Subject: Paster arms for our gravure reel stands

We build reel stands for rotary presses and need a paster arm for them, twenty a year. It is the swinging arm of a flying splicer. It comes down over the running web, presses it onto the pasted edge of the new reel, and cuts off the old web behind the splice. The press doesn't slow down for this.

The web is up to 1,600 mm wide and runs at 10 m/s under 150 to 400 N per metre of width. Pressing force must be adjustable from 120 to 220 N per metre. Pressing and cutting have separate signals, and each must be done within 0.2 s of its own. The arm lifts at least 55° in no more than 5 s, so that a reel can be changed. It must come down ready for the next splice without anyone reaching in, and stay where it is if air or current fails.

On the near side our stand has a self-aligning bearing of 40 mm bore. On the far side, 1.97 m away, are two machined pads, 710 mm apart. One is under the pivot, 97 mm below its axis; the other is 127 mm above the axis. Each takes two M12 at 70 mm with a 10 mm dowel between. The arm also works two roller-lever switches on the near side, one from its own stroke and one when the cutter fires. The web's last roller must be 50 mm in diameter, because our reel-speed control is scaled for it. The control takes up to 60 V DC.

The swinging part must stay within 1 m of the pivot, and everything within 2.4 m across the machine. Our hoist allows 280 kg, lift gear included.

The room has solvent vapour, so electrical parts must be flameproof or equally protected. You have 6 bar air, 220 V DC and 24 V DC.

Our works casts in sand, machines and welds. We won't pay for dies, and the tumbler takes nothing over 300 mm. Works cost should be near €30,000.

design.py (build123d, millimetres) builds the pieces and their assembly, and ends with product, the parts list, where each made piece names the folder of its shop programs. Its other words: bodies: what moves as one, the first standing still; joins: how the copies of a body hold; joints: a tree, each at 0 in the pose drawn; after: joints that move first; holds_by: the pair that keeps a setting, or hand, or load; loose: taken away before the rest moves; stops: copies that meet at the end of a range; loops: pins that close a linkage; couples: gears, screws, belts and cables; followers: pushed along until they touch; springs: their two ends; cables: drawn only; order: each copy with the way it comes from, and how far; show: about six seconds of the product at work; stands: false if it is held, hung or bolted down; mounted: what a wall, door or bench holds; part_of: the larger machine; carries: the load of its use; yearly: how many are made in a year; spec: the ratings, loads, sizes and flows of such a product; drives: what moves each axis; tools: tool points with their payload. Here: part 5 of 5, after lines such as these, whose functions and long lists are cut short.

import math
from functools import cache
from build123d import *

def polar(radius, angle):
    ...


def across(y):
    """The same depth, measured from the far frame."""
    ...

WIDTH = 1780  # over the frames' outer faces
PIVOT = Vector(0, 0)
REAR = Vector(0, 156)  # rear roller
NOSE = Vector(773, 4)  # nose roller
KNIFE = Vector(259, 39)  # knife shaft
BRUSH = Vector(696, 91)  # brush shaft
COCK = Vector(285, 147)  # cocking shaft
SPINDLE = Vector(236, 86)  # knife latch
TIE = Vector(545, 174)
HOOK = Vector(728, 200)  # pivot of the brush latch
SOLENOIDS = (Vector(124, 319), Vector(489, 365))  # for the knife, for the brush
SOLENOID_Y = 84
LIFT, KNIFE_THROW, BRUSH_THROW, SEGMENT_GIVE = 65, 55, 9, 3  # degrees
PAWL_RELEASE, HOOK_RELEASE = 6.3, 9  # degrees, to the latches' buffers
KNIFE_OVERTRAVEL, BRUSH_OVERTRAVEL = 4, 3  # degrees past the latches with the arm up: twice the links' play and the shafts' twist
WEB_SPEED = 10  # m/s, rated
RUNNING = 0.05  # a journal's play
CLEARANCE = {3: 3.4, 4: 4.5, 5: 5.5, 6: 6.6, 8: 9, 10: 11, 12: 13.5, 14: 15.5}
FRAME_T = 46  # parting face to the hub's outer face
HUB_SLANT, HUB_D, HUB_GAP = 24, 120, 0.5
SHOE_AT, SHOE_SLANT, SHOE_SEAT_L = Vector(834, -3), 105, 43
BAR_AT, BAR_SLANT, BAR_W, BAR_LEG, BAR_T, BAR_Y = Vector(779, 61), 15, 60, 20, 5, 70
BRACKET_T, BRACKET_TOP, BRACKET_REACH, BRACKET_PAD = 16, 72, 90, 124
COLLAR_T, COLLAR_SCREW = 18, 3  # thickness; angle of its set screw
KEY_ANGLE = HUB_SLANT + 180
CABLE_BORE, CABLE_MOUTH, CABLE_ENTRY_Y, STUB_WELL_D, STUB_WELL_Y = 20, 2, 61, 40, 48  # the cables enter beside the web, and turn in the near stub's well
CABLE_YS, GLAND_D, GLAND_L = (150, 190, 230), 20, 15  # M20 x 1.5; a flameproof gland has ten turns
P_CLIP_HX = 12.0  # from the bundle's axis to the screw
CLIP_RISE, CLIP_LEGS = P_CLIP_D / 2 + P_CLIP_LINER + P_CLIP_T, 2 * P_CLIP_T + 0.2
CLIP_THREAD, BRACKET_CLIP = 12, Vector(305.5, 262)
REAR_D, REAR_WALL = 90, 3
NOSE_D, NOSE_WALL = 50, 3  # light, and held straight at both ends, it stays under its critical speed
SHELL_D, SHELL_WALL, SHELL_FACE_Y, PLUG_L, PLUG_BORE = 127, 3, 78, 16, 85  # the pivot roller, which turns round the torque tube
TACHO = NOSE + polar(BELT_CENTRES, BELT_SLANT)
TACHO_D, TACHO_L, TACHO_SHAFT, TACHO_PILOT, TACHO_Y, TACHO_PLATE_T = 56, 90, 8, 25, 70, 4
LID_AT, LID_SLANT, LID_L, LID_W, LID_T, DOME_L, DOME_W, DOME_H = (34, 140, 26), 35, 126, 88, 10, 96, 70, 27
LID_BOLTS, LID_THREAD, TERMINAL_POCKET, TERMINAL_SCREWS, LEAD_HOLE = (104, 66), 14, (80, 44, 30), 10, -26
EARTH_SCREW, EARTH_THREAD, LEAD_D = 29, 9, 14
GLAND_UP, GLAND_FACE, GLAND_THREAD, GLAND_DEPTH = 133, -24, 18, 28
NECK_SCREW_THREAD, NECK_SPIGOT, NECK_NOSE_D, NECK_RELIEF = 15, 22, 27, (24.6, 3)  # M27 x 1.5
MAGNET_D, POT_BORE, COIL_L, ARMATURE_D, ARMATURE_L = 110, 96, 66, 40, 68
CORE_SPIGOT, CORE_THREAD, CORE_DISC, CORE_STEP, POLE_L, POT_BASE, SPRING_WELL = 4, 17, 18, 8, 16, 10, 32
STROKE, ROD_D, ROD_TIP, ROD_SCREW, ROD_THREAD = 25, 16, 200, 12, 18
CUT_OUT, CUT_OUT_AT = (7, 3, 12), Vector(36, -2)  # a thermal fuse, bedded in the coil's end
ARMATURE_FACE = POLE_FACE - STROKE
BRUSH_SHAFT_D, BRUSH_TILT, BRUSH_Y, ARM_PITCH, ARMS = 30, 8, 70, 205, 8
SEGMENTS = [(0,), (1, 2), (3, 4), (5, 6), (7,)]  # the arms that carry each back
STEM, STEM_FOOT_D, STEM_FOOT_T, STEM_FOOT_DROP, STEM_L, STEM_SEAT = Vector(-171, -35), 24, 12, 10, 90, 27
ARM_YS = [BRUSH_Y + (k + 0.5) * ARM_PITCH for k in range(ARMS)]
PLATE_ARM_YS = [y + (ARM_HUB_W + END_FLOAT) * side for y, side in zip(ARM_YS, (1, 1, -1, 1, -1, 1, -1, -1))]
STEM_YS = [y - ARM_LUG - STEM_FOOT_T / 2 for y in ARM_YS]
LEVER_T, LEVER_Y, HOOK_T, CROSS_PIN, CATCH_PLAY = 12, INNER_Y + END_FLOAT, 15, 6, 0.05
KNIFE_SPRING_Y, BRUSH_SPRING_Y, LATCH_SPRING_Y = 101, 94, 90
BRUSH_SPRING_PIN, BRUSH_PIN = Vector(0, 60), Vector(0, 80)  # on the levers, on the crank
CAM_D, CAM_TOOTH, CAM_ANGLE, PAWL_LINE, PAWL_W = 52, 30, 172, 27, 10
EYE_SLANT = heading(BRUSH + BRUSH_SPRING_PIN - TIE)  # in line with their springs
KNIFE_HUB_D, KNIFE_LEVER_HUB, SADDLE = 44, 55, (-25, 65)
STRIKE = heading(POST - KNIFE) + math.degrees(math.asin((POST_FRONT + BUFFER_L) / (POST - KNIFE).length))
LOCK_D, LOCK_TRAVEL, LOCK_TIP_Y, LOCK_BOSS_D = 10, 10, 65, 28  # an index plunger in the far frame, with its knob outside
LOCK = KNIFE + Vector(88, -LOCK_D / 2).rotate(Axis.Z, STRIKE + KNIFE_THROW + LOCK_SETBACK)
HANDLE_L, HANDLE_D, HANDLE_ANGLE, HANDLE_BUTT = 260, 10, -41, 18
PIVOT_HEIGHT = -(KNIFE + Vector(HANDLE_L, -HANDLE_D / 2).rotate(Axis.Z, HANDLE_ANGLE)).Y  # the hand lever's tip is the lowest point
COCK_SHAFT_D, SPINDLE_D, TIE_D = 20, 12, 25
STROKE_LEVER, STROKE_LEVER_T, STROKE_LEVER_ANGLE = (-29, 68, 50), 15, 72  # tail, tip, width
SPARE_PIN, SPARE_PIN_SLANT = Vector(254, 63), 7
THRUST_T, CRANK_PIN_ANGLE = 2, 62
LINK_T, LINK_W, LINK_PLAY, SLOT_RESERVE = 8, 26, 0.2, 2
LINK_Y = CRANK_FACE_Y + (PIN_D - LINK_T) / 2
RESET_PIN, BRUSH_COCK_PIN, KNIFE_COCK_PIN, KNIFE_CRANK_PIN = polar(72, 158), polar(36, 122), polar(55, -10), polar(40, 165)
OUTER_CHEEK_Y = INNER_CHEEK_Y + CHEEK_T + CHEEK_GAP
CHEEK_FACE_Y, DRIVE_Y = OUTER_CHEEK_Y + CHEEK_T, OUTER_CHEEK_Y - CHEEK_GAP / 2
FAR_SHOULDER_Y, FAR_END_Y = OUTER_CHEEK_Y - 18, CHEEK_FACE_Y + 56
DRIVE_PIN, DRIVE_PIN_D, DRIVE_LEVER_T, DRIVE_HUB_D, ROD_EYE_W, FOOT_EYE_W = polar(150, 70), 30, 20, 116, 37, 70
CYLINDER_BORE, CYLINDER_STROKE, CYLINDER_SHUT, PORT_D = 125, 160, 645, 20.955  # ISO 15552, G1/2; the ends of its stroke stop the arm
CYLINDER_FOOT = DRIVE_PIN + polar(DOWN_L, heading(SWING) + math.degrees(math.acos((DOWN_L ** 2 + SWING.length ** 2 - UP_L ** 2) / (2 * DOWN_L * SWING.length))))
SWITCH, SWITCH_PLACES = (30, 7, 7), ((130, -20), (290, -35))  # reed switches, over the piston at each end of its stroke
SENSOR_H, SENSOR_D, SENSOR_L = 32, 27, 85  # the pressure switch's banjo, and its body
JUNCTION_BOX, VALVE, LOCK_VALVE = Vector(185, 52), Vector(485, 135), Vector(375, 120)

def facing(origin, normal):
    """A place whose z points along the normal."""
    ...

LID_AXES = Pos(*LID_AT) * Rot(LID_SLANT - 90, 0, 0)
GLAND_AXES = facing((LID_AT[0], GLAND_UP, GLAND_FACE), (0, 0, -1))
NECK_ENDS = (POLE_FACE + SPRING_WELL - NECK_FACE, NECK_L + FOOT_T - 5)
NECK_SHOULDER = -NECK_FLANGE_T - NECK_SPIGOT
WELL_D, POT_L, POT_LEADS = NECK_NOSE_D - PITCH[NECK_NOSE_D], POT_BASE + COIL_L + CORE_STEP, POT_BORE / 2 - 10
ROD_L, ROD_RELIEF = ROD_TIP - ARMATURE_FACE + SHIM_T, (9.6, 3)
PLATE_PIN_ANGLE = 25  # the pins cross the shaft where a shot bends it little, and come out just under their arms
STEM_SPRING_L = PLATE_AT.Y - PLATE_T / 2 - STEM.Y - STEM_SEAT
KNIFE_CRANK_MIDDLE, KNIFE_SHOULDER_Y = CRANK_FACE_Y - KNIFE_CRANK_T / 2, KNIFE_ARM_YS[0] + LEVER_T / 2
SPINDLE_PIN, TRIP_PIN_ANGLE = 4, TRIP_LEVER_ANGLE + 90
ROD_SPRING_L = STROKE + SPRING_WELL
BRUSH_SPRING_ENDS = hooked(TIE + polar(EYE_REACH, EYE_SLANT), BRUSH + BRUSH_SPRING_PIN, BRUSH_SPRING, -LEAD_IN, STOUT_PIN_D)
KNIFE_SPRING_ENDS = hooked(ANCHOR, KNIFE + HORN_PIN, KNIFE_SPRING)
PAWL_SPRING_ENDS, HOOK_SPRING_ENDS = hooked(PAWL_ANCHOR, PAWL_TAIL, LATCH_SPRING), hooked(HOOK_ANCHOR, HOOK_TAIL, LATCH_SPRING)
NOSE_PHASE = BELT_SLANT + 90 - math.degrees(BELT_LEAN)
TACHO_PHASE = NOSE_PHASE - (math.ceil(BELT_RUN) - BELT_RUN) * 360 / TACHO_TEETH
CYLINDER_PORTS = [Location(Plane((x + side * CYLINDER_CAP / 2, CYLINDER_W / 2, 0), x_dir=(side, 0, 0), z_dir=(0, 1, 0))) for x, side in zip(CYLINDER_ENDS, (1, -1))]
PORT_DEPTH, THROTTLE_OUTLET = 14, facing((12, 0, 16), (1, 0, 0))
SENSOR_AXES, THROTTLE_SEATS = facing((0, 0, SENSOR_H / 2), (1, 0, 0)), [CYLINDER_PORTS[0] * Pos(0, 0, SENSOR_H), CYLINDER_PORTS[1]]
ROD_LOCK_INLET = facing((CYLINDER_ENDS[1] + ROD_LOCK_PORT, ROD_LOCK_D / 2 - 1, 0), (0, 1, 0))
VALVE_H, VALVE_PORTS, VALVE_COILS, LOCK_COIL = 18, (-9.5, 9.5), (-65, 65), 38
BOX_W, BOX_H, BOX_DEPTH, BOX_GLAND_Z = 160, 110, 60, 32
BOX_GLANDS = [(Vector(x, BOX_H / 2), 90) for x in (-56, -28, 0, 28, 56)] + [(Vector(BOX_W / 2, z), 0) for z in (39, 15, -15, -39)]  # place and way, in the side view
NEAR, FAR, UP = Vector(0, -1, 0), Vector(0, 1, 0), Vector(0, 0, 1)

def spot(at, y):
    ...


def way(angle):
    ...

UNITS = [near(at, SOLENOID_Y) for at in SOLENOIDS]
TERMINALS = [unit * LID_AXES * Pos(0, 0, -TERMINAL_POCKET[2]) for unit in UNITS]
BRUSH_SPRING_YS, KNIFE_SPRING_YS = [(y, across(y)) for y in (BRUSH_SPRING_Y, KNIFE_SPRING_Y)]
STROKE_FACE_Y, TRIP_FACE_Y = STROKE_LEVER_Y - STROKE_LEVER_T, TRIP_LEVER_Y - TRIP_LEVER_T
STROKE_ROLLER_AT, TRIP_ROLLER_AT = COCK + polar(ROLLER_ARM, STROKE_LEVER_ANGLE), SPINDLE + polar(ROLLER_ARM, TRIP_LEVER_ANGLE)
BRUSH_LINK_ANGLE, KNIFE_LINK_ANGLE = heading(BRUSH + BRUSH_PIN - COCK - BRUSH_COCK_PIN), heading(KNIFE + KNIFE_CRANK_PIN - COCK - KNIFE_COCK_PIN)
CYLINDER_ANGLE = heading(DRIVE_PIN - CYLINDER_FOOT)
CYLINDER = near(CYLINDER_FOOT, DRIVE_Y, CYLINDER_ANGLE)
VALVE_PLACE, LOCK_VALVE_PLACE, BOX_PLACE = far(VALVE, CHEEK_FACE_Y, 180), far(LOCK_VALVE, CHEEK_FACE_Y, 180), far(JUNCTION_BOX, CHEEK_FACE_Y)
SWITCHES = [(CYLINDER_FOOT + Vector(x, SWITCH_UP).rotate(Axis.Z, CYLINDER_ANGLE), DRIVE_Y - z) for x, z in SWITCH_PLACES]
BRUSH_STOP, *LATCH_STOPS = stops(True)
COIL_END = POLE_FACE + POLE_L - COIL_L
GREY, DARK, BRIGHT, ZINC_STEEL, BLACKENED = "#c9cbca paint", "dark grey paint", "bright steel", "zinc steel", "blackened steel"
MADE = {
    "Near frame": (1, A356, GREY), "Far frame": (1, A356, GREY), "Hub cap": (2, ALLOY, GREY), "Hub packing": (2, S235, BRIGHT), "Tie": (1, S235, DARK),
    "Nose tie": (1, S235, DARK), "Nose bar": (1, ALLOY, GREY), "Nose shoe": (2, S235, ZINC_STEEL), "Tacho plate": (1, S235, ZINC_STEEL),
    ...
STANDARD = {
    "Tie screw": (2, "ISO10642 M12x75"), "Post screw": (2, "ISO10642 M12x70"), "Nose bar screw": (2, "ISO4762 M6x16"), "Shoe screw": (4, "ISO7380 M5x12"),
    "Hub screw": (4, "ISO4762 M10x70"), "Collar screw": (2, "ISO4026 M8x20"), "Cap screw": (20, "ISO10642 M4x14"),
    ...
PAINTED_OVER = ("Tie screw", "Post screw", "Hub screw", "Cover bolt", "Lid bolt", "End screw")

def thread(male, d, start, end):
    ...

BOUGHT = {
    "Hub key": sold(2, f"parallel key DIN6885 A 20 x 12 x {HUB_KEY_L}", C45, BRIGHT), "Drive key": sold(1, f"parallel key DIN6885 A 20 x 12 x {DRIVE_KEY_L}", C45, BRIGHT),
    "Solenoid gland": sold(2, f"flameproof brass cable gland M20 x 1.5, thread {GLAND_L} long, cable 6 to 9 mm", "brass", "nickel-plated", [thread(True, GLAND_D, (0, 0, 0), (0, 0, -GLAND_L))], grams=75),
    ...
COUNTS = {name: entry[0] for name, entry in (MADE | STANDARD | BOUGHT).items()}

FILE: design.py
PLANNED_THREADS = {"Armature": [thread(False, ROD_SCREW, (0, 0, ARMATURE_L), (0, 0, ARMATURE_L - ROD_THREAD - 3))], "Push rod": [thread(True, ROD_SCREW, (0, 0, -ROD_RELIEF[1]), (0, 0, -ROD_THREAD))],
                   "Stem foot": [thread(False, 6, (0, STEM_FOOT_D / 2, STEM_FOOT_T / 2), (0, CLEARANCE[6] / 2, STEM_FOOT_T / 2))],
                   "Neck": [thread(True, NECK_NOSE_D, (0, 0, NECK_SHOULDER - NECK_RELIEF[1]), (0, 0, NECK_ENDS[0]))],
                   "Magnet core": [thread(False, NECK_NOSE_D, (0, 0, CORE_SPIGOT), (0, 0, CORE_SPIGOT - CORE_THREAD))]}


def pick(name, *numbers):
    return [f"{name}-{n}" for n in numbers]


def run(name, first, last):
    return pick(name, *range(first, last + 1))


def each(*names):
    return [copy for name in names for copy in run(name, 1, COUNTS[name])]


def segment_copies(k):
    number = (1, 1, 2, 3, 2)[k]
    copies = [f"{'Short' if len(SEGMENTS[k]) == 1 else 'Long'} {part}-{number}" for part in ("back", "bristles")]
    for n in (arm + 1 for arm in SEGMENTS[k]):
        copies += [f"{name}-{n}" for name in ("Brush arm", "Arm bush", "Stem foot", "Stem screw", "Stem", "Stem nut", "Stem spring", "Stem sleeve", "Stem washer")]
        copies += pick("Back screw", 2 * n - 1, 2 * n) + pick("Stem lock nut", n, n + ARMS)
    return copies


STAND = each("Inner cheek", "Outer cheek", "Cheek foot", "Cheek screw", "Cheek spacer", "Foot sleeve", "Reset pin", "Reset clip", "Bearing housing", "Bearing bolt", "Bearing nut",
             "Valve", "Lock valve", "Valve screw", "Junction box", "Box screw") + run("Pin washer", 1, 5) + run("Pin bolt", 1, 5)
MOVING = {
    "cylinder": each("Cylinder barrel", "Rod lock", "Rod lock screw", "Pressure switch", "Throttle"), "piston": each("Cylinder rod"),
    "pivot roller": each("Pivot shell", "Shell plug", "Pivot outer ring"),
    "rear roller": each("Rear tube", "Rear journal", "Rear inner ring"),
    "nose roller": each("Nose tube", "Nose sleeve", "Nose outer ring", "Sleeve outer ring", "Nose sprocket", "Sprocket pin"),
    "tacho": each("Tacho rotor", "Tacho sprocket", "Sprocket screw"),
    "brush": each("Brush shaft", "Brush lever", "Brush crank", "Plate arm", "Brush pin", "Brush lever pin", "Arm spacer", "Brush plate", "Plate rib",
                  "Rib screw", "Plate screw", "Lever pin") + ["Link pin-4"],
    **{f"segment {k + 1}": segment_copies(k) for k in range(len(SEGMENTS))},
    "knife": each("Knife shaft", "Cam journal", "Crank journal", "Knife inner ring", "Knife cam", "Knife lever", "Knife arm", "Knife crank", "Knife pin", "Knife bar", "Knife bar screw",
                  "Blade", "Blade screw", "Horn pin") + ["Link pin-5"],
    "knife latch": each("Latch spindle", "Knife latch", "Trip lever", "Spindle pin", "Trip stud") + run("Latch pin", 1, 2),
    "brush latch": each("Brush latch", "Hook bush") + run("Latch pin", 3, 4),
    "knife armature": ["Armature-1", "Residual shim-1", "Push rod-1"], "brush armature": ["Armature-2", "Residual shim-2", "Push rod-2"],
    "cocking shaft": each("Cocking shaft", "Thrust washer", "Cocking crank", "Crank pin", "Stroke lever", "Stroke lever screw", "End washer", "End washer screw", "Stroke stud") + run("Link pin", 1, 3),
    "reset link": each("Reset link"), "brush link": each("Brush link"), "knife link": each("Knife link"),
    "stroke roller": each("Stroke roller"), "trip roller": each("Trip roller"), "hand lever": each("Hand lever"), "lock pin": each("Lock pin"),
}
ARM = [copy for copy in each(*COUNTS) if copy not in STAND + sum(MOVING.values(), [])]


def hinge(name, on, at, y, axis=NEAR, moves=None, **more):
    return {"name": name, "type": "hinge", "on": on, "moves": moves or name, "at": list(spot(at, y)), "axis": list(axis), **more}


def slide(name, on, at, y, angle, start, end):
    return {"name": name, "type": "slide", "on": on, "moves": name, "at": list(spot(at, y)), "axis": list(way(angle)), "range": [start, end]}


def loop(first, second, at, y, slot=None):
    return {"between": [first, second], "at": list(spot(at, y)), "axis": list(NEAR), **({"type": "slot", "along": list(way(slot))} if slot is not None else {})}


def pairs(first, second, join):
    return [[a, b, join] for a, b in zip(first, second * (len(first) // len(second)))]


def sprung(copy, first, second, ends, y):
    return {"copy": copy, "from": [first, list(spot(ends[0], y))], "to": [second, list(spot(ends[1], y))]}


# Assembly

def put(copies, direction=None, travel=None, **more):
    step = {"put": [copies] if isinstance(copies, str) else copies, **more}
    return step | ({"from": list(direction), "travel": travel} if direction is not None else {})


def group(name, *steps):
    return {"group": name, "steps": list(steps)}


def both_ends(name, travel, first=1, count=1, inside=False):
    """The near copies, then the far ones."""
    return [put(run(name, first + k * count, first + (k + 1) * count - 1), side * (-1 if inside else 1), travel) for k, side in enumerate((NEAR, FAR))]


def threaded_on(copies, y):
    """Over the nearer end of a shaft."""
    return put(copies, NEAR, y + 60) if y < WIDTH / 2 else put(copies, FAR, across(y) + 60)


def solenoid_steps(n, *latch):
    """The latch goes in before the push rod; the far cover stays off until the rod is tight in the armature."""
    four, out, back = lambda name: run(name, 4 * n - 3, 4 * n), way(0), way(180)
    lid = (UNITS[0] * LID_AXES).z_axis.direction
    covers, bolts = both_ends("Solenoid cover", 10, 2 * n - 1), both_ends("Cover bolt", 35, 24 * n - 23, 12)
    return [
        group(f"neck {n}", put(f"Neck-{n}"), put(f"Neck flange-{n}", back, 50), put(f"Neck foot-{n}", out, 25), put(f"Rod bush-{n}", out, 35)),
        group(f"magnet {n}", put(f"Magnet core-{n}"), put(f"Coil-{n}", back, 20), put(f"Cut-out-{n}", back, 15), put(f"Magnet pot-{n}", back, 80)),
        group(f"end plate {n}", put(f"End plate-{n}"), put(f"Back stop-{n}", out, 12)),
        group(f"solenoid {n}", put(f"Solenoid body-{n}"), put(f"@neck {n}", out, 45), put(four("Neck screw"), out, 90), put(f"@magnet {n}", path=[list(back * 16), list(NEAR * 130)]),
              put(f"Rod spring-{n}", back, 175), put(f"Residual shim-{n}", back, 120), put(f"Armature-{n}", back, 120), put(f"@end plate {n}", back, 50), put(four("End screw"), back, 25),
              put(f"Lead seal-{n}", lid, 60), put(f"Terminal strip-{n}", lid, 35), put(pick("Terminal screw", 2 * n - 1, 2 * n), lid, 40), put(f"Solenoid gland-{n}", FAR, 45),
              *[put(f"{name}-{n}", lid, 60) for name in ("Earth lug", "Earth washer", "Earth screw")],
              put(f"Terminal lid-{n}", lid, 10), put(four("Lid bolt"), lid, 40), covers[0], bolts[0]),
        put(f"@solenoid {n}", UP, 260), put(four("Foot stud"), out, 55),
        *[put(pick(name, *numbers), path=[list(back * 16), list(UP * side * 90)]) for name in ("Foot washer", "Foot spring washer", "Foot nut")
          for side, numbers in ((-1, (4 * n - 3, 4 * n - 2)), (1, (4 * n - 1, 4 * n)))],
        *latch, put(f"Push rod-{n}", out, 215), covers[1], bolts[1],
    ]


def brush_steps():
    hubs = [(y, f"Plate arm-{k + 1}") for k, y in enumerate(PLATE_ARM_YS)] + [(y, f"@brush arm {k + 1}") for k, y in enumerate(ARM_YS)]
    backs, down = [segment_copies(k)[:2] for k in range(len(SEGMENTS))], way(BRUSH_TILT - 90)
    return [
        *[group(f"brush arm {n}", put(f"Brush arm-{n}"), put(f"Arm bush-{n}", NEAR, 25), put(f"Stem foot-{n}", NEAR, 30), put(f"Stem screw-{n}", NEAR, 35)) for n in range(1, ARMS + 1)],
        *[group(f"stem spring {n}", put(f"Stem sleeve-{n}"), put(f"Stem spring-{n}", UP, 40)) for n in range(1, ARMS + 1)],
        *[group(f"back {k + 1}", put(back), put(bristles, down, 12)) for k, (back, bristles) in enumerate(backs)],
        group("brush", put("Brush shaft-1"), *[threaded_on(copy, y) for y, copy in sorted(hubs, key=lambda hub: abs(hub[0] - WIDTH / 2))],
              put(run("Brush pin", 2, ARMS + 1), way(PLATE_PIN_ANGLE), 60), *both_ends("Arm spacer", 200), *both_ends("Brush lever", 100), put(each("Brush lever pin"), way(0), 55),
              *both_ends("Lever pin", 20, inside=True), *[put(f"@back {k + 1}", down, 10) for k in range(len(backs))], put(each("Back screw"), -down, 30),
              group("plate", put("Brush plate-1"), put("Plate rib-1", UP, 5), put(each("Rib screw"), -UP, 20)), put("@plate", way(180), 30), put(each("Plate screw"), -UP, 20),
              put(each("Stem nut"), way(180), 30), put(run("Stem lock nut", 1, ARMS), way(180), 30), *[put(f"@stem spring {n}", way(180), 70) for n in range(1, ARMS + 1)],
              put(each("Stem"), UP, 95), put(each("Stem washer"), UP, 25), put(run("Stem lock nut", ARMS + 1, 2 * ARMS), UP, 25)),
    ]


def knife_steps():
    return [group("knife shaft", put("Knife shaft-1"), put("Cam journal-1", NEAR, 20), put("Crank journal-1", FAR, 20), *both_ends("Knife lever", 110), put(each("Knife arm"), way(sum(SADDLE) / 2), 15)),
            group("knife", put("@knife shaft"), put("Knife cam-1", NEAR, 50), put("Knife pin-1", way(CAM_ANGLE + 90), 50),
                  put("Knife bar-1", way(0), 15), put(each("Knife bar screw"), way(0), 45), *both_ends("Horn pin", 20, inside=True))]


def frame_steps(n):
    """Bushes and fittings go into each frame on the bench."""
    out, name = (NEAR, FAR)[n - 1], ("Near frame-1", "Far frame-1")[n - 1]
    return [put(name), put(f"Brush bush-{n}", -out, 35), put([f"Knife inner ring-{n}", f"Knife outer ring-{n}"], -out, 20), put(f"Cocking bush-{n}", out, 30), put(f"Nose journal-{n}", out, 240),
            put(f"Brush buffer-{n}", way(BRUSH_STOP[1]), 12), put(f"Buffer post-{n}", -out, 5), put(f"Post screw-{n}", out, 75), put(f"Knife buffer-{n}", way(STRIKE + 90), 12),
            put(f"Spring anchor-{n}", -out, 5), put(pick("Anchor screw", n, n + 2) + [f"Anchor pin-{n}"], -out, 30),
            put(f"Nose shoe-{n}", way(SHOE_SLANT - 90), 25), put(pick("Shoe screw", 2 * n - 1, 2 * n), way(SHOE_SLANT - 90), 20)]


def put_bearing(name, n, travel=30):
    return put([f"{name} inner ring-{n}", f"{name} outer ring-{n}"], (NEAR, FAR)[n - 1], travel)


# The arm is built on a surface table. Shafts, tie and rollers lie in V-blocks at their heights, and the far frame is slid onto them along the table.
ORDER = [
    *[group(f"{side} end", put(f"{side.title()} stub-1"), put(f"Pivot disc-{n}", inside, 30)) for side, n, inside in (("near", 1, FAR), ("far", 2, NEAR))],
    group("torque tube", put("Pivot tube-1"), put("@near end", NEAR, 30), put("@far end", FAR, 30)),
    *[group(f"plug {n}", put(f"Shell plug-{n}"), put([f"Pivot inner ring-{n}", f"Pivot outer ring-{n}"], out, 15)) for n, out in ((1, NEAR), (2, FAR))],
    group("pivot shaft", put("@torque tube"), put("Pivot circlip-2", NEAR, 165), put("Pivot shell-1", NEAR, WIDTH), put("@plug 1", NEAR, 170), put("@plug 2", FAR, 380),
          put("Pivot circlip-1", NEAR, 150), put("Pivot circlip-3", FAR, 365), put(each("Hub key"), way(KEY_ANGLE), 15), put("Cable sleeve-1", way(HUB_SLANT), 20)),
    group("rear roller", put("Rear tube-1"), *both_ends("Rear journal", 20)),
    group("near sleeve", put("Nose sleeve-1"), put_bearing("Nose", 1, 170), put_bearing("Sleeve", 1), put("Nose sprocket-1", NEAR, 15), put("Sprocket pin-1", way(NOSE_PHASE), 12)),
    group("far sleeve", put("Nose sleeve-2"), put_bearing("Nose", 2, 170), put_bearing("Sleeve", 2)),
    group("nose roller", put("Nose tube-1"), put("@near sleeve", NEAR, 150), put("@far sleeve", FAR, 150)),
    group("tie", put("Tie-1"), put(run("Eye nut", 1, 2), way(EYE_SLANT), 10), put(each("Eye bolt"), way(EYE_SLANT), 75), put(run("Eye nut", 3, 4), -way(EYE_SLANT), 40)),
    group("tacho", put(["Tacho case-1", "Tacho rotor-1"]), put("Tacho plate-1", NEAR, 40), put(each("Tacho screw"), NEAR, 45),
          put("Tacho sprocket-1", NEAR, 30), put("Sprocket screw-1", way(TACHO_PHASE), 20), put("Belt-1", in_place="threaded")),  # the nose roller enters the belt later
    group("knife latch", put("Latch spindle-1"), put("Knife latch-1", FAR, 15), put("Spindle pin-1", way(CAM_ANGLE), 30)),
    group("brush latch", put("Brush latch-1"), put("Hook bush-1", FAR, 20)),
    group("far frame", *frame_steps(2), put(each("Lock body", "Lock pin"), FAR, 70)), *brush_steps(), *knife_steps(),
    *frame_steps(1), *both_ends("Spindle bush", 25), put(run("Anchor pin", 3, 4), FAR, 20), *[put(f"Latch buffer-{k + 1}", way(angle), 12) for k, (at, angle) in enumerate(LATCH_STOPS)],
    *solenoid_steps(1, put("@knife latch", FAR, 90)), *solenoid_steps(2, put("@brush latch", FAR, 25), put("Latch pivot-1", FAR, 40)),
    put(each("Latch pin", "Nose tie stud"), FAR, 20), put("@tacho", FAR, 50), put(each("Tacho plate washer"), FAR, 5), put(each("Tacho plate screw"), FAR, 20), put("Nose tie-1", FAR, 30),
    put("@knife", FAR, 40), put("@brush", FAR, 60), put("@tie", FAR, 10), put("Tie screw-1", NEAR, 80), put("@rear roller", FAR, 50), put("@nose roller", FAR, 190),
    put_bearing("Rear", 1), put("@far frame", FAR, 190), put("Nose tie washer-1", FAR, 5), put(["Tie screw-2", "Nose tie screw-1"], FAR, 80),
    put("@pivot shaft", way(KEY_ANGLE), 80), put(each("Hub packing"), way(KEY_ANGLE), 10), put(each("Hub cap"), way(KEY_ANGLE), 45), put(each("Hub screw"), way(KEY_ANGLE), 75),
    put("Pivot collar-1", NEAR, 75), put("Pivot collar-2", FAR, 290), put(each("Collar screw"), way(COLLAR_SCREW), 30),
    put_bearing("Rear", 2), *both_ends("Rear cap", 10), put(["Nose cap-1", "Bearing cap-1", "Knife cap-1"], NEAR, 30), put(["Nose cap-2", "Open cap-1"], FAR, 30),
    put(run("Cap screw", 1, 11) + pick("Grease nipple", 1, 3, 4), NEAR, 35), put(run("Cap screw", 12, 20) + ["Grease nipple-2"], FAR, 35),
    put("Nose bar-1", way(BAR_SLANT), 70), put(each("Nose bar screw"), way(BAR_SLANT - 90), 20),
    put("Cocking shaft-1", NEAR, WIDTH + 60), put("Stroke lever-1", NEAR, 20), put("End washer-1", NEAR, 5), put("End washer screw-1", NEAR, 15),
    put("Stroke lever screw-1", way(STROKE_LEVER_ANGLE + 180), 25), put(["Stroke stud-1", "Stroke roller-1"], NEAR, 20),
    put("Trip lever-1", NEAR, 15), put("Spindle pin-2", way(TRIP_PIN_ANGLE), 35), put(["Trip stud-1", "Trip roller-1"], NEAR, 15), put("Taper pin-1", NEAR, 10),
    put("Thrust washer-1", FAR, 20), put(["Cocking crank-1", "Knife crank-1", "Brush crank-1"], FAR, 20),
    put(["Crank pin-1", "Knife pin-2"], way(CRANK_PIN_ANGLE), 45), put("Brush pin-1", way(0), 55),
    put(["Brush link-1", "Knife link-1"], FAR, 5), put(run("Link pin", 2, 5), FAR, 25),
    group("inner cheek", put("Inner cheek-1"), put("Reset pin-1", NEAR, 15), put("Pin washer-5", FAR, 5), put("Pin bolt-5", FAR, 27),
          put("Reset link-1", NEAR, 15), put("Reset clip-1", way(180), 20), put(each("Cheek foot"), FAR, 5), put(run("Cheek screw", 1, 4), NEAR, 32),
          put(each("Cheek spacer"), FAR, 15), put(run("Pin washer", 1, 2), NEAR, 5), put(run("Pin bolt", 1, 2), NEAR, 27)),
    put("@inner cheek", FAR, 260), put("Link pin-1", FAR, 25), put("Drive key-1", way(KEY_ANGLE), 15), put("Drive lever-1", FAR, 190), put("Foot sleeve-1", FAR, 160),
    group("cylinder", put(each("Cylinder barrel", "Rod lock", "Cylinder rod")), put(each("Rod lock screw"), way(CYLINDER_ANGLE), 35)),
    put("@cylinder", FAR, 130), put("Drive lever-2", FAR, 130), put(each("Drive lever screw"), way(KEY_ANGLE), 25),
    put("Rod pin-1", FAR, 85), put("Pin washer-6", UP, 70), put("Pin bolt-6", NEAR, 27), put("Pin washer-7", FAR, 5), put("Pin bolt-7", FAR, 27), put("Foot sleeve-2", FAR, 50),
    group("outer cheek", put("Outer cheek-1"), put(["Bearing housing-1", "Bearing ring-1"], FAR, 5), put(each("Bearing bolt"), FAR, 45), put(each("Bearing nut"), NEAR, 20),
          put(each("Valve", "Lock valve", "Junction box"), FAR, 5), put(each("Valve screw", "Box screw"), FAR, 60)),
    put("@outer cheek", FAR, 90), put(run("Pin washer", 3, 4), FAR, 5), put(run("Pin bolt", 3, 4), FAR, 27), put(run("Cheek screw", 5, 8), FAR, 32), put("Bearing ring screw-1", UP, 15),
    *[put(each(name), way(CYLINDER_ANGLE + 90), 15) for name in ("Pressure switch", "Throttle")], put("Cable sleeve-2", FAR, 20),
    *[put([f"Clip {part}-{n}" for part in parts], side, 15) for n, side in ((1, FAR), (2, UP), (3, UP)) for parts in (("band", "liner"), ("washer",), ("screw",))],
    # The blades go on while the knife has no springs, and it is wound back and locked before they are hooked on.
    put(each("Blade"), -UP, 40), put(each("Blade screw"), way(180), 15),
    put(each("Latch spring"), FAR, 30), put(each("Brush spring"), UP, 60), *both_ends("Knife spring", 40, inside=True), put("Hand lever-1", way(HANDLE_ANGLE), 50),
]


# Cables and hoses

def cable(d, finish, *points):
    """Each point is body, place in the side view, depth and direction."""
    return {"d": d, "finish": finish, "through": [[body, list(spot(at, y)), list(direction)] for body, at, y, direction in points]}


def into_box(k):
    at, angle = BOX_GLANDS[k]
    return [("stand", JUNCTION_BOX + at + polar(r, angle), CHEEK_FACE_Y + BOX_GLAND_Z, way(angle + 180)) for r in (20, 3)]


def into_pivot(k):
    """Beside the pivot roller into the near stub, and through the hollow shaft to the junction box."""
    down, above = way(KEY_ANGLE), JUNCTION_BOX + BOX_GLANDS[k][0] + Vector(-45, 70 + 9 * k)
    aside, along, _ = polar(4.2, 120 * k - 120)
    entry = lambda radius, y: ("arm", Vector(radius, aside).rotate(Axis.Z, HUB_SLANT), y + along, down)
    lane = Vector(along, aside).rotate(Axis.Z, HUB_SLANT)
    return [("arm", Vector(160 - aside, 135 + aside), CABLE_YS[0] - 20 + 8 * k, (way(235) + NEAR).normalized()), entry(90, CABLE_ENTRY_Y), entry(24, CABLE_ENTRY_Y),
            ("arm", lane, CABLE_ENTRY_Y + 28, FAR), ("arm", lane, WIDTH - 150, FAR),
            ("arm", lane, FAR_END_Y, FAR), ("stand", polar(60, 90 + 8 * k), FAR_END_Y + 60, UP), ("stand", above, CHEEK_FACE_Y + BOX_GLAND_Z + 25, way(0)), *into_box(k)]


def from_switch(k):
    """Over the outer cheek to the junction box."""
    (at, y), along = SWITCHES[k], way(CYLINDER_ANGLE)
    return [*[("cylinder", at + polar(SWITCH[0] / 2 + x, CYLINDER_ANGLE), y, along) for x in (0, 10)],
            ("stand", JUNCTION_BOX + BOX_GLANDS[3 + k][0] + Vector(70, 110 - 10 * k), CHEEK_FACE_Y + 20, way(205)), *into_box(3 + k)]


def from_coil(at, k):
    """From a valve's coil to the junction box."""
    return [("stand", at, CHEEK_FACE_Y + VALVE_H, FAR), ("stand", at + Vector(-28, -8), CHEEK_FACE_Y + VALVE_H + 28 + 8 * (k - 5), way(200)), *into_box(k)]


def from_pressure_switch():
    """Under the outer cheek to the junction box."""
    gland = CYLINDER * CYLINDER_PORTS[0] * SENSOR_AXES
    ends = [(gland * Pos(0, 0, SENSOR_L + z)).position - UP * PIVOT_HEIGHT for z in (0, 12)]
    return [*[("cylinder", Vector(p.X, p.Z), p.Y, way(CYLINDER_ANGLE)) for p in ends], ("stand", LOCK_VALVE + Vector(30, -105), OUTER_CHEEK_Y, (way(190) + FAR).normalized()), *into_box(8)]


def over_tie(k):
    """Through a clip on the tie, and over the cocking shaft."""
    y = CABLE_YS[k]
    return [("arm", TIE + Vector(0, TIE_D / 2 + CLIP_RISE), y, way(180)), ("arm", COCK + Vector(-5, 27), y, way(200)), *into_pivot(k)]


def strand(d, finish, *points):
    """Each point is a body and a place whose z is the direction."""
    return {"d": d, "finish": finish, "through": [[body, list(at.position), list(at.z_axis.direction)] for body, at in points]}


def hose(valve, outlet, under, fitting):
    """From a valve, under the outer cheek, to a fitting on the cylinder."""
    start, end = valve * facing((outlet, -32, VALVE_H / 2), (0, -1, 0)), CYLINDER * fitting * Rot(180, 0, 0)
    return strand(8, "black plastic", ("stand", start), ("stand", facing(spot(under, OUTER_CHEEK_Y - 8), NEAR)), ("cylinder", end * Pos(0, 0, -28)), ("cylinder", end * Pos(0, 0, -7)))


def leads(unit, floor):
    """Two cores to the terminal strip and on through the seal to the coil, the brown one by way of the cut-out; the third to the earth screw."""
    entry, paths = unit * GLAND_AXES * facing((0, 0, -22), (0, 0, -1)), []
    for side, colour in ((-1, "brown"), (1, "blue")):
        pole, seal = side * TERMINAL_SCREWS, LEAD_HOLE + 2 * side
        paths += [(colour, [entry, floor * facing((pole, 10, 4), (0, -1, 0)), floor * facing((pole, 2, 4), (0, -1, 0))]),
                  (colour, [floor * facing((pole, -2, 4), (0, -1, 0)), floor * facing((pole - 8, -16 - 2 * side, 11), (-1, 0, 0)), *[floor * facing((seal, 0, z), (0, 0, -1)) for z in (7, -40)],
                            unit * facing((COIL_END - 24, POT_LEADS + 18, 2 * side), (0, -1, 0)), *[unit * facing((x, POT_LEADS, 2 * side), (1, 0, 0)) for x in (COIL_END - POT_BASE, COIL_END)]])]
    paths += [("green", [entry, floor * facing((EARTH_SCREW - 8, 19, 5), (1, 0, 0)), floor * facing((EARTH_SCREW, 10, 1.9), (0, -1, 0))])]
    splice = [unit * facing((COIL_END - x, CUT_OUT_AT.X - 2, z), direction) for x, z, direction in ((0, -2, (-1, 0, 0)), (4, 0.5, (0, 0, 1)), (0, 3, (1, 0, 0)))]
    return [strand(2.4, f"{colour} plastic", *[("arm", at) for at in path]) for colour, path in paths] + [strand(0.8, "copper", *[("arm", at) for at in splice])]


GLANDS = [at + Vector(LID_AT[0], GLAND_UP) for at in SOLENOIDS]
GLAND_Y, CLIP_Y, BEHIND_Y = SOLENOID_Y - GLAND_FACE, FRAME_T + BRACKET_REACH + CLIP_RISE, 185
# Supply: one cable of 16 x 1.5 mm2, 15 across, runs from the stand's relay cabinet to the junction box's M25 gland.
# The cabinet's stop button cuts all coils: the rod lock closes, and the latches stay in.
# 220 V DC, 1.8 A: each coil by a cable of 3 x 1.5 mm2, whose earth core has its own screw in the housing. A time relay gives pulses of 0.3 s,
# and the coil's diode spares its contact. If a coil stays on, its time-lag fuse of 0.8 A in the cabinet opens within a minute, before it is 30 K warmer;
# behind that, the cut-out in the winding opens at 130 C.
# 24 V DC, 0.2 A: each of the lift valve's two coils by its own cable, and so the lock valve's, which is on only while one of them is.
# 24 V DC, 10 mA: each cylinder switch by its own cable to a relay. Arm down allows the firing; arm up says that brush and knife are cocked,
# but only while a current relay in each solenoid's line has dropped.
# 24 V DC, 10 mA: the pressure switch by its own cable to a relay, which lets the three valve coils have current only after it has been closed for 3 s.
# It stays closed while the cap end exhausts and the arm comes down.
# 0 to 60 V: the tachogenerator's pair, with an earth core.
# Air at 6 bar enters both valves' upper fittings. At rest the lift valve fills both ends of the cylinder, so the throttles always have air to meter:
# the arm takes 4 s, and comes down at 15 degrees a second. Without air or current the rod lock holds it where it is.
# The arm always comes down to the same place: the stand turns the new reel up to it.
CABLES = [
    cable(7, "black rubber", ("arm", GLANDS[0], GLAND_Y - 22, FAR), ("arm", GLANDS[0], GLAND_Y + 26, FAR), ("arm", Vector(185, 385), BEHIND_Y, way(-60)),
          ("arm", Vector(275, 325), BEHIND_Y - 15, way(-25)), ("arm", BRACKET_CLIP + Vector(P_CLIP_HX, 0), CLIP_Y, -UP), ("arm", COCK + Vector(-10, 24), CABLE_YS[0], way(215)), *into_pivot(0)),
    cable(7, "black rubber", ("arm", GLANDS[1], GLAND_Y - 22, FAR), ("arm", GLANDS[1], GLAND_Y + 26, FAR), ("arm", Vector(535, 430), BEHIND_Y + 5, way(-80)),
          ("arm", Vector(585, 230), CABLE_YS[1], -UP), *over_tie(1)),
    cable(7, "black rubber", ("arm", TACHO, TACHO_Y + TACHO_PLATE_T + TACHO_L + 2, FAR), ("arm", TACHO, TACHO_Y + TACHO_PLATE_T + TACHO_L + 16, FAR),
          ("arm", Vector(720, 205), CABLE_YS[2], way(185)), *over_tie(2)),
    *[cable(4, "black rubber", *from_switch(k)) for k in range(len(SWITCHES))], cable(4, "black rubber", *from_pressure_switch()),
    *[cable(6, "black rubber", *from_coil(at - Vector(x, 0), k)) for k, (at, x) in enumerate(((LOCK_VALVE, LOCK_COIL), (VALVE, VALVE_COILS[1]), (VALVE, VALVE_COILS[0])), 5)],
    *[core for unit, floor in zip(UNITS, TERMINALS) for core in leads(unit, floor)],
    *[hose(VALVE_PLACE, outlet, VALVE - Vector(2 * outlet, 78), seat * THROTTLE_OUTLET) for seat, outlet in zip(THROTTLE_SEATS, VALVE_PORTS)],
    hose(LOCK_VALVE_PLACE, 0, LOCK_VALVE - Vector(30, 110), ROD_LOCK_INLET * Pos(0, 0, 2)),
    cable(1.6, "steel", ("arm", SPARE_PIN + Vector(0, 4), -8, UP), *[("arm", SPINDLE + polar(26.5, a), -1, way(a + 90)) for a in range(-10, 300, 50)],
          ("arm", Vector(264, 75), -2, way(-10)), ("arm", Vector(299, 50), -3, way(-48)), ("arm", Vector(319, 40), -3, way(0))),  # the wire that ties the spare pin on
]


def scene(seconds, lift, brush, knife, turns=0, more=None):
    """The web turns the rollers while the arm is down."""
    rollers = {"rear roller": -360 * turns, "pivot roller": 360 * turns * REAR_D / SHELL_D, "nose roller": 360 * turns * REAR_D / NOSE_D}
    return {"move": {"lift": lift, "brush": brush, "knife": knife, **rollers, **(more or {})}, "seconds": seconds, "steady": turns > 0}


LINK_MIDDLE = LINK_Y + LINK_T / 2

product = {
    "name": "Paster arm of a flying reel splicer",
    "yearly": 20,
    "part_of": "reel stand of a rotary press",
    "stands": False,
    "mounted": each("Cheek foot"),
    "pieces": {
        **{name: {"folder": name.lower().replace(" ", "_"), "material": material, "finish": finish, **({"threads": PLANNED_THREADS[name]} if name in PLANNED_THREADS else {})}
           for name, (count, material, finish) in MADE.items()},
        **{name: {"bought": size, "finish": GREY if name in PAINTED_OVER else ZINC_STEEL} for name, (count, size) in STANDARD.items()},
        **{name: entry for name, (count, entry) in BOUGHT.items()},
    },
    "bodies": {"stand": STAND, "arm": ARM, **MOVING},
    "joins": [
        *pairs(each("Near stub", "Far stub"), each("Pivot disc"), "weld"), *pairs(each("Pivot disc"), each("Pivot tube"), "weld"),
        *pairs(each("Rear journal"), each("Rear tube"), "weld"),
        *pairs(each("Cam journal", "Crank journal", "Knife arm"), each("Knife shaft"), "weld"), *pairs(each("Knife lever"), each("Cam journal", "Crank journal"), "weld"),
        *pairs(each("Neck flange", "Neck foot"), each("Neck"), "weld"),  # all are MIG seams
        *pairs(each("Hub cap", "Near frame", "Far frame"), each("Near stub", "Far stub"), "clamp"),
        *pairs(each("Brush bush", "Knife outer ring", "Cocking bush"), each("Near frame", "Far frame"), "press"), *pairs(each("Spindle bush"), each("Near frame"), "press"),
        *pairs(each("Rod bush"), each("Neck"), "press"), *pairs(each("Arm bush"), each("Brush arm"), "press"), *pairs(each("Magnet pot"), each("Magnet core"), "press"),
        *pairs(each("Rear inner ring"), each("Rear journal"), "press"), *pairs(each("Nose outer ring", "Sleeve outer ring"), each("Nose sleeve"), "press"),
        ["Nose sprocket-1", "Nose sleeve-1", "press"], *pairs(each("Sprocket pin"), ["Nose sleeve-1"], "press"), *pairs(each("Sprocket pin"), each("Nose sprocket"), "press"),
        *pairs(each("Brush pin", "Brush lever pin"), each("Brush shaft"), "press"), *pairs(each("Knife pin"), each("Cam journal", "Crank journal"), "press"),
        *pairs(each("Brush lever pin"), each("Brush lever"), "press"), *pairs(each("Spindle pin"), each("Latch spindle"), "press"), *pairs(each("Crank pin"), each("Cocking shaft"), "press"),
        *pairs(each("Pivot outer ring"), each("Shell plug"), "press"), *pairs(each("Cable sleeve"), each("Near stub", "Far stub"), "press"),
        *pairs(each("Shell plug"), each("Pivot shell"), "glue"), *pairs(each("Cut-out"), each("Coil"), "glue"),  # retaining compound; the coil's potting resin
        *pairs(each("Nose sleeve"), each("Nose tube"), "glue"), ["Nose inner ring-1", "Nose journal-1", "glue"],  # retaining compound; the other three inner rings slide
        *pairs(each("Hook bush"), each("Brush latch"), "press"), *pairs(each("Nose journal"), each("Near frame", "Far frame"), "press"),
        *pairs(each("Short bristles", "Long bristles"), each("Short back", "Long back"), "press"),  # each tuft is held by a wire staple
    ],

    "joints": [
        hinge("lift", "stand", PIVOT, CHEEK_FACE_Y + 21, moves="arm", range=[0, LIFT], hosted=True, after={"brush": -BRUSH_OVERTRAVEL, "knife": -KNIFE_OVERTRAVEL}),
        hinge("cylinder", "stand", CYLINDER_FOOT, DRIVE_Y), slide("piston", "cylinder", DRIVE_PIN, DRIVE_Y, CYLINDER_ANGLE, -RUNNING, CYLINDER_STROKE - RUNNING),
        hinge("reset link", "stand", RESET_PIN, LINK_MIDDLE), hinge("cocking shaft", "arm", COCK, WIDTH / 2),
        hinge("brush link", "cocking shaft", COCK + BRUSH_COCK_PIN, LINK_MIDDLE), hinge("knife link", "cocking shaft", COCK + KNIFE_COCK_PIN, LINK_MIDDLE),
        hinge("pivot roller", "arm", PIVOT, WIDTH / 2), hinge("rear roller", "arm", REAR, WIDTH / 2), hinge("nose roller", "arm", NOSE, WIDTH / 2), hinge("tacho", "arm", TACHO, TACHO_Y),
        slide("knife armature", "arm", SOLENOIDS[0], SOLENOID_Y, 0, 0, STROKE), slide("brush armature", "arm", SOLENOIDS[1], SOLENOID_Y, 0, 0, STROKE),
        hinge("knife latch", "arm", SPINDLE, FRAME_T / 2, FAR, range=[0, PAWL_RELEASE]), hinge("brush latch", "arm", HOOK, LEVER_Y + HOOK_T / 2, FAR, range=[0, HOOK_RELEASE]),
        hinge("knife", "arm", KNIFE, WIDTH / 2, FAR, range=[-KNIFE_OVERTRAVEL, KNIFE_THROW], after={"knife armature": STROKE}, holds_by=["Knife latch-1", "Knife cam-1"]),
        hinge("brush", "arm", BRUSH, WIDTH / 2, range=[-BRUSH_OVERTRAVEL, BRUSH_THROW], after={"brush armature": STROKE}, holds_by=["Brush latch-1", "Brush lever-1"]),
        *[hinge(f"segment {k + 1}", "brush", BRUSH, ARM_YS[arms[0]], range=[-SEGMENT_GIVE, 0]) for k, arms in enumerate(SEGMENTS)],
        hinge("stroke roller", "cocking shaft", STROKE_ROLLER_AT, STROKE_FACE_Y - 6), hinge("trip roller", "knife latch", TRIP_ROLLER_AT, TRIP_FACE_Y - 5),
        # The lock goes in only while the knife is wound back, by the raised arm or by the hand lever.
        {"name": "lock pin", "type": "slide", "on": "arm", "moves": "lock pin", "at": list(spot(LOCK, WIDTH)), "axis": list(NEAR), "range": [0, LOCK_TRAVEL],
         "after": {"knife": -KNIFE_OVERTRAVEL}, "holds_by": ["Lock body-1", "Lock pin-1"]},
        {"name": "hand lever", "type": "slide", "on": "knife", "moves": "hand lever", "at": list(spot(KNIFE, KNIFE_CRANK_MIDDLE)), "axis": list(way(HANDLE_ANGLE)), "range": [0, 50], "loose": True},
    ],
    "loops": [
        loop("piston", "arm", DRIVE_PIN, DRIVE_Y), loop("reset link", "cocking shaft", COCK + RESET_PIN, LINK_MIDDLE),
        loop("brush link", "brush", BRUSH + BRUSH_PIN, LINK_MIDDLE, BRUSH_LINK_ANGLE), loop("knife link", "knife", KNIFE + KNIFE_CRANK_PIN, LINK_MIDDLE, KNIFE_LINK_ANGLE),
    ],
    "couples": [{"follows": "tacho", "drive": "nose roller", "between": ["Tacho sprocket-1", "Nose sprocket-1"], "belt": "Belt-1"}],
    "followers": [{"joint": "knife latch", "between": ["Latch pin-1", "Push rod-1"], "toward": -1}, {"joint": "brush latch", "between": ["Latch pin-3", "Push rod-2"], "toward": -1}],
    "stops": [
        {"joint": "knife", "at": KNIFE_THROW, "between": ["Knife lever-1", "Knife buffer-1"]}, {"joint": "brush", "at": BRUSH_THROW, "between": ["Brush lever-1", "Brush buffer-1"]},
        {"joint": "knife latch", "at": PAWL_RELEASE, "between": ["Knife latch-1", "Latch buffer-1"]}, {"joint": "brush latch", "at": HOOK_RELEASE, "between": ["Brush latch-1", "Latch buffer-2"]},
        *[{"joint": "piston", "at": at - RUNNING, "between": ["Cylinder rod-1", "Cylinder barrel-1"]} for at in (0, CYLINDER_STROKE)],
        *[{"joint": joint, "at": at, "between": [f"{name}-{n}" for name in names]} for n, joint in ((1, "knife armature"), (2, "brush armature"))
          for at, names in ((0, ("Armature", "Back stop")), (STROKE, ("Residual shim", "Magnet core")))],
        *[{"joint": f"segment {k + 1}", "at": at, "between": [copy, "Brush plate-1"]} for k, arms in enumerate(SEGMENTS)
          for at, copy in ((0, f"Stem washer-{arms[0] + 1}"), (-SEGMENT_GIVE, f"Stem sleeve-{arms[0] + 1}"))],
    ],
    "springs": [
        *[sprung(f"Brush spring-{k + 1}", "arm", "brush", BRUSH_SPRING_ENDS, y) for k, y in enumerate(BRUSH_SPRING_YS)],
        *[sprung(f"Knife spring-{k + 1}", "arm", "knife", KNIFE_SPRING_ENDS, y) for k, y in enumerate(KNIFE_SPRING_YS)],
        sprung("Latch spring-1", "arm", "knife latch", PAWL_SPRING_ENDS, LATCH_SPRING_Y), sprung("Latch spring-2", "arm", "brush latch", HOOK_SPRING_ENDS, LATCH_SPRING_Y),
        *[sprung(f"Rod spring-{k + 1}", body, "arm", [at + Vector(ARMATURE_FACE + x, 0) for x in (0, ROD_SPRING_L)], SOLENOID_Y)
          for k, (body, at) in enumerate(zip(("knife armature", "brush armature"), SOLENOIDS))],
        *[sprung(f"Stem spring-{arm + 1}", f"segment {k + 1}", "brush", [BRUSH + STEM + Vector(0, STEM_SEAT + z) for z in (0, STEM_SPRING_L)], STEM_YS[arm])
          for k, arms in enumerate(SEGMENTS) for arm in arms],
    ],
    "drives": [
        # 1000 N m with the arm down, where its weight asks most. The brake is the rod lock: 1170 N m there against the weight's 650, and 1000 with the arm up
        {"joint": "lift", "by": ["Cylinder barrel-1", "Cylinder rod-1"], "rated": 860, "peak": 1100, "speed": 16, "brake": True},
        # 215 N at the start of the stroke, with the housing's iron round the magnet; a latch asks 80
        {"joint": "knife armature", "by": ["Coil-1", "Armature-1"], "rated": 200, "peak": 900, "speed": 1000},
        {"joint": "brush armature", "by": ["Coil-2", "Armature-2"], "rated": 200, "peak": 900, "speed": 1000},
    ],
    "tools": [{"on": "Nose tube-1", "at": list(spot(NOSE, WIDTH / 2)), "payload_kg": 0}],  # it lifts nothing
    "carries": [{"on": ["Nose tube-1"], "newtons": 640, "way": list(UP)}],  # 400 N a metre of web
    "cables": CABLES,
    "order": ORDER,
    "show": [
        scene(0.1, 0, -BRUSH_OVERTRAVEL, -KNIFE_OVERTRAVEL), scene(1.5, LIFT, -BRUSH_OVERTRAVEL, -KNIFE_OVERTRAVEL), scene(1.5, 0, -BRUSH_OVERTRAVEL, -KNIFE_OVERTRAVEL),
        scene(0.6, 0, 0, 0, 1), scene(0.3, 0, 0, 0, 1.5, {"brush armature": STROKE}), scene(0.3, 0, BRUSH_THROW, 0, 2),
        scene(0.3, 0, BRUSH_THROW, 0, 2.5, {f"segment {k + 1}": -SEGMENT_GIVE for k in range(len(SEGMENTS))}),
        scene(0.3, 0, BRUSH_THROW, 0, 3, {"knife armature": STROKE}), scene(0.3, 0, BRUSH_THROW, KNIFE_THROW, 3.5),
        scene(0.9, 0, BRUSH_THROW, KNIFE_THROW, 5, {"brush armature": 0, "knife armature": 0}),
    ],
    "spec": {"grams": 220000, "volts": 220, "watts": 400, "web_m_per_s": WEB_SPEED},
}
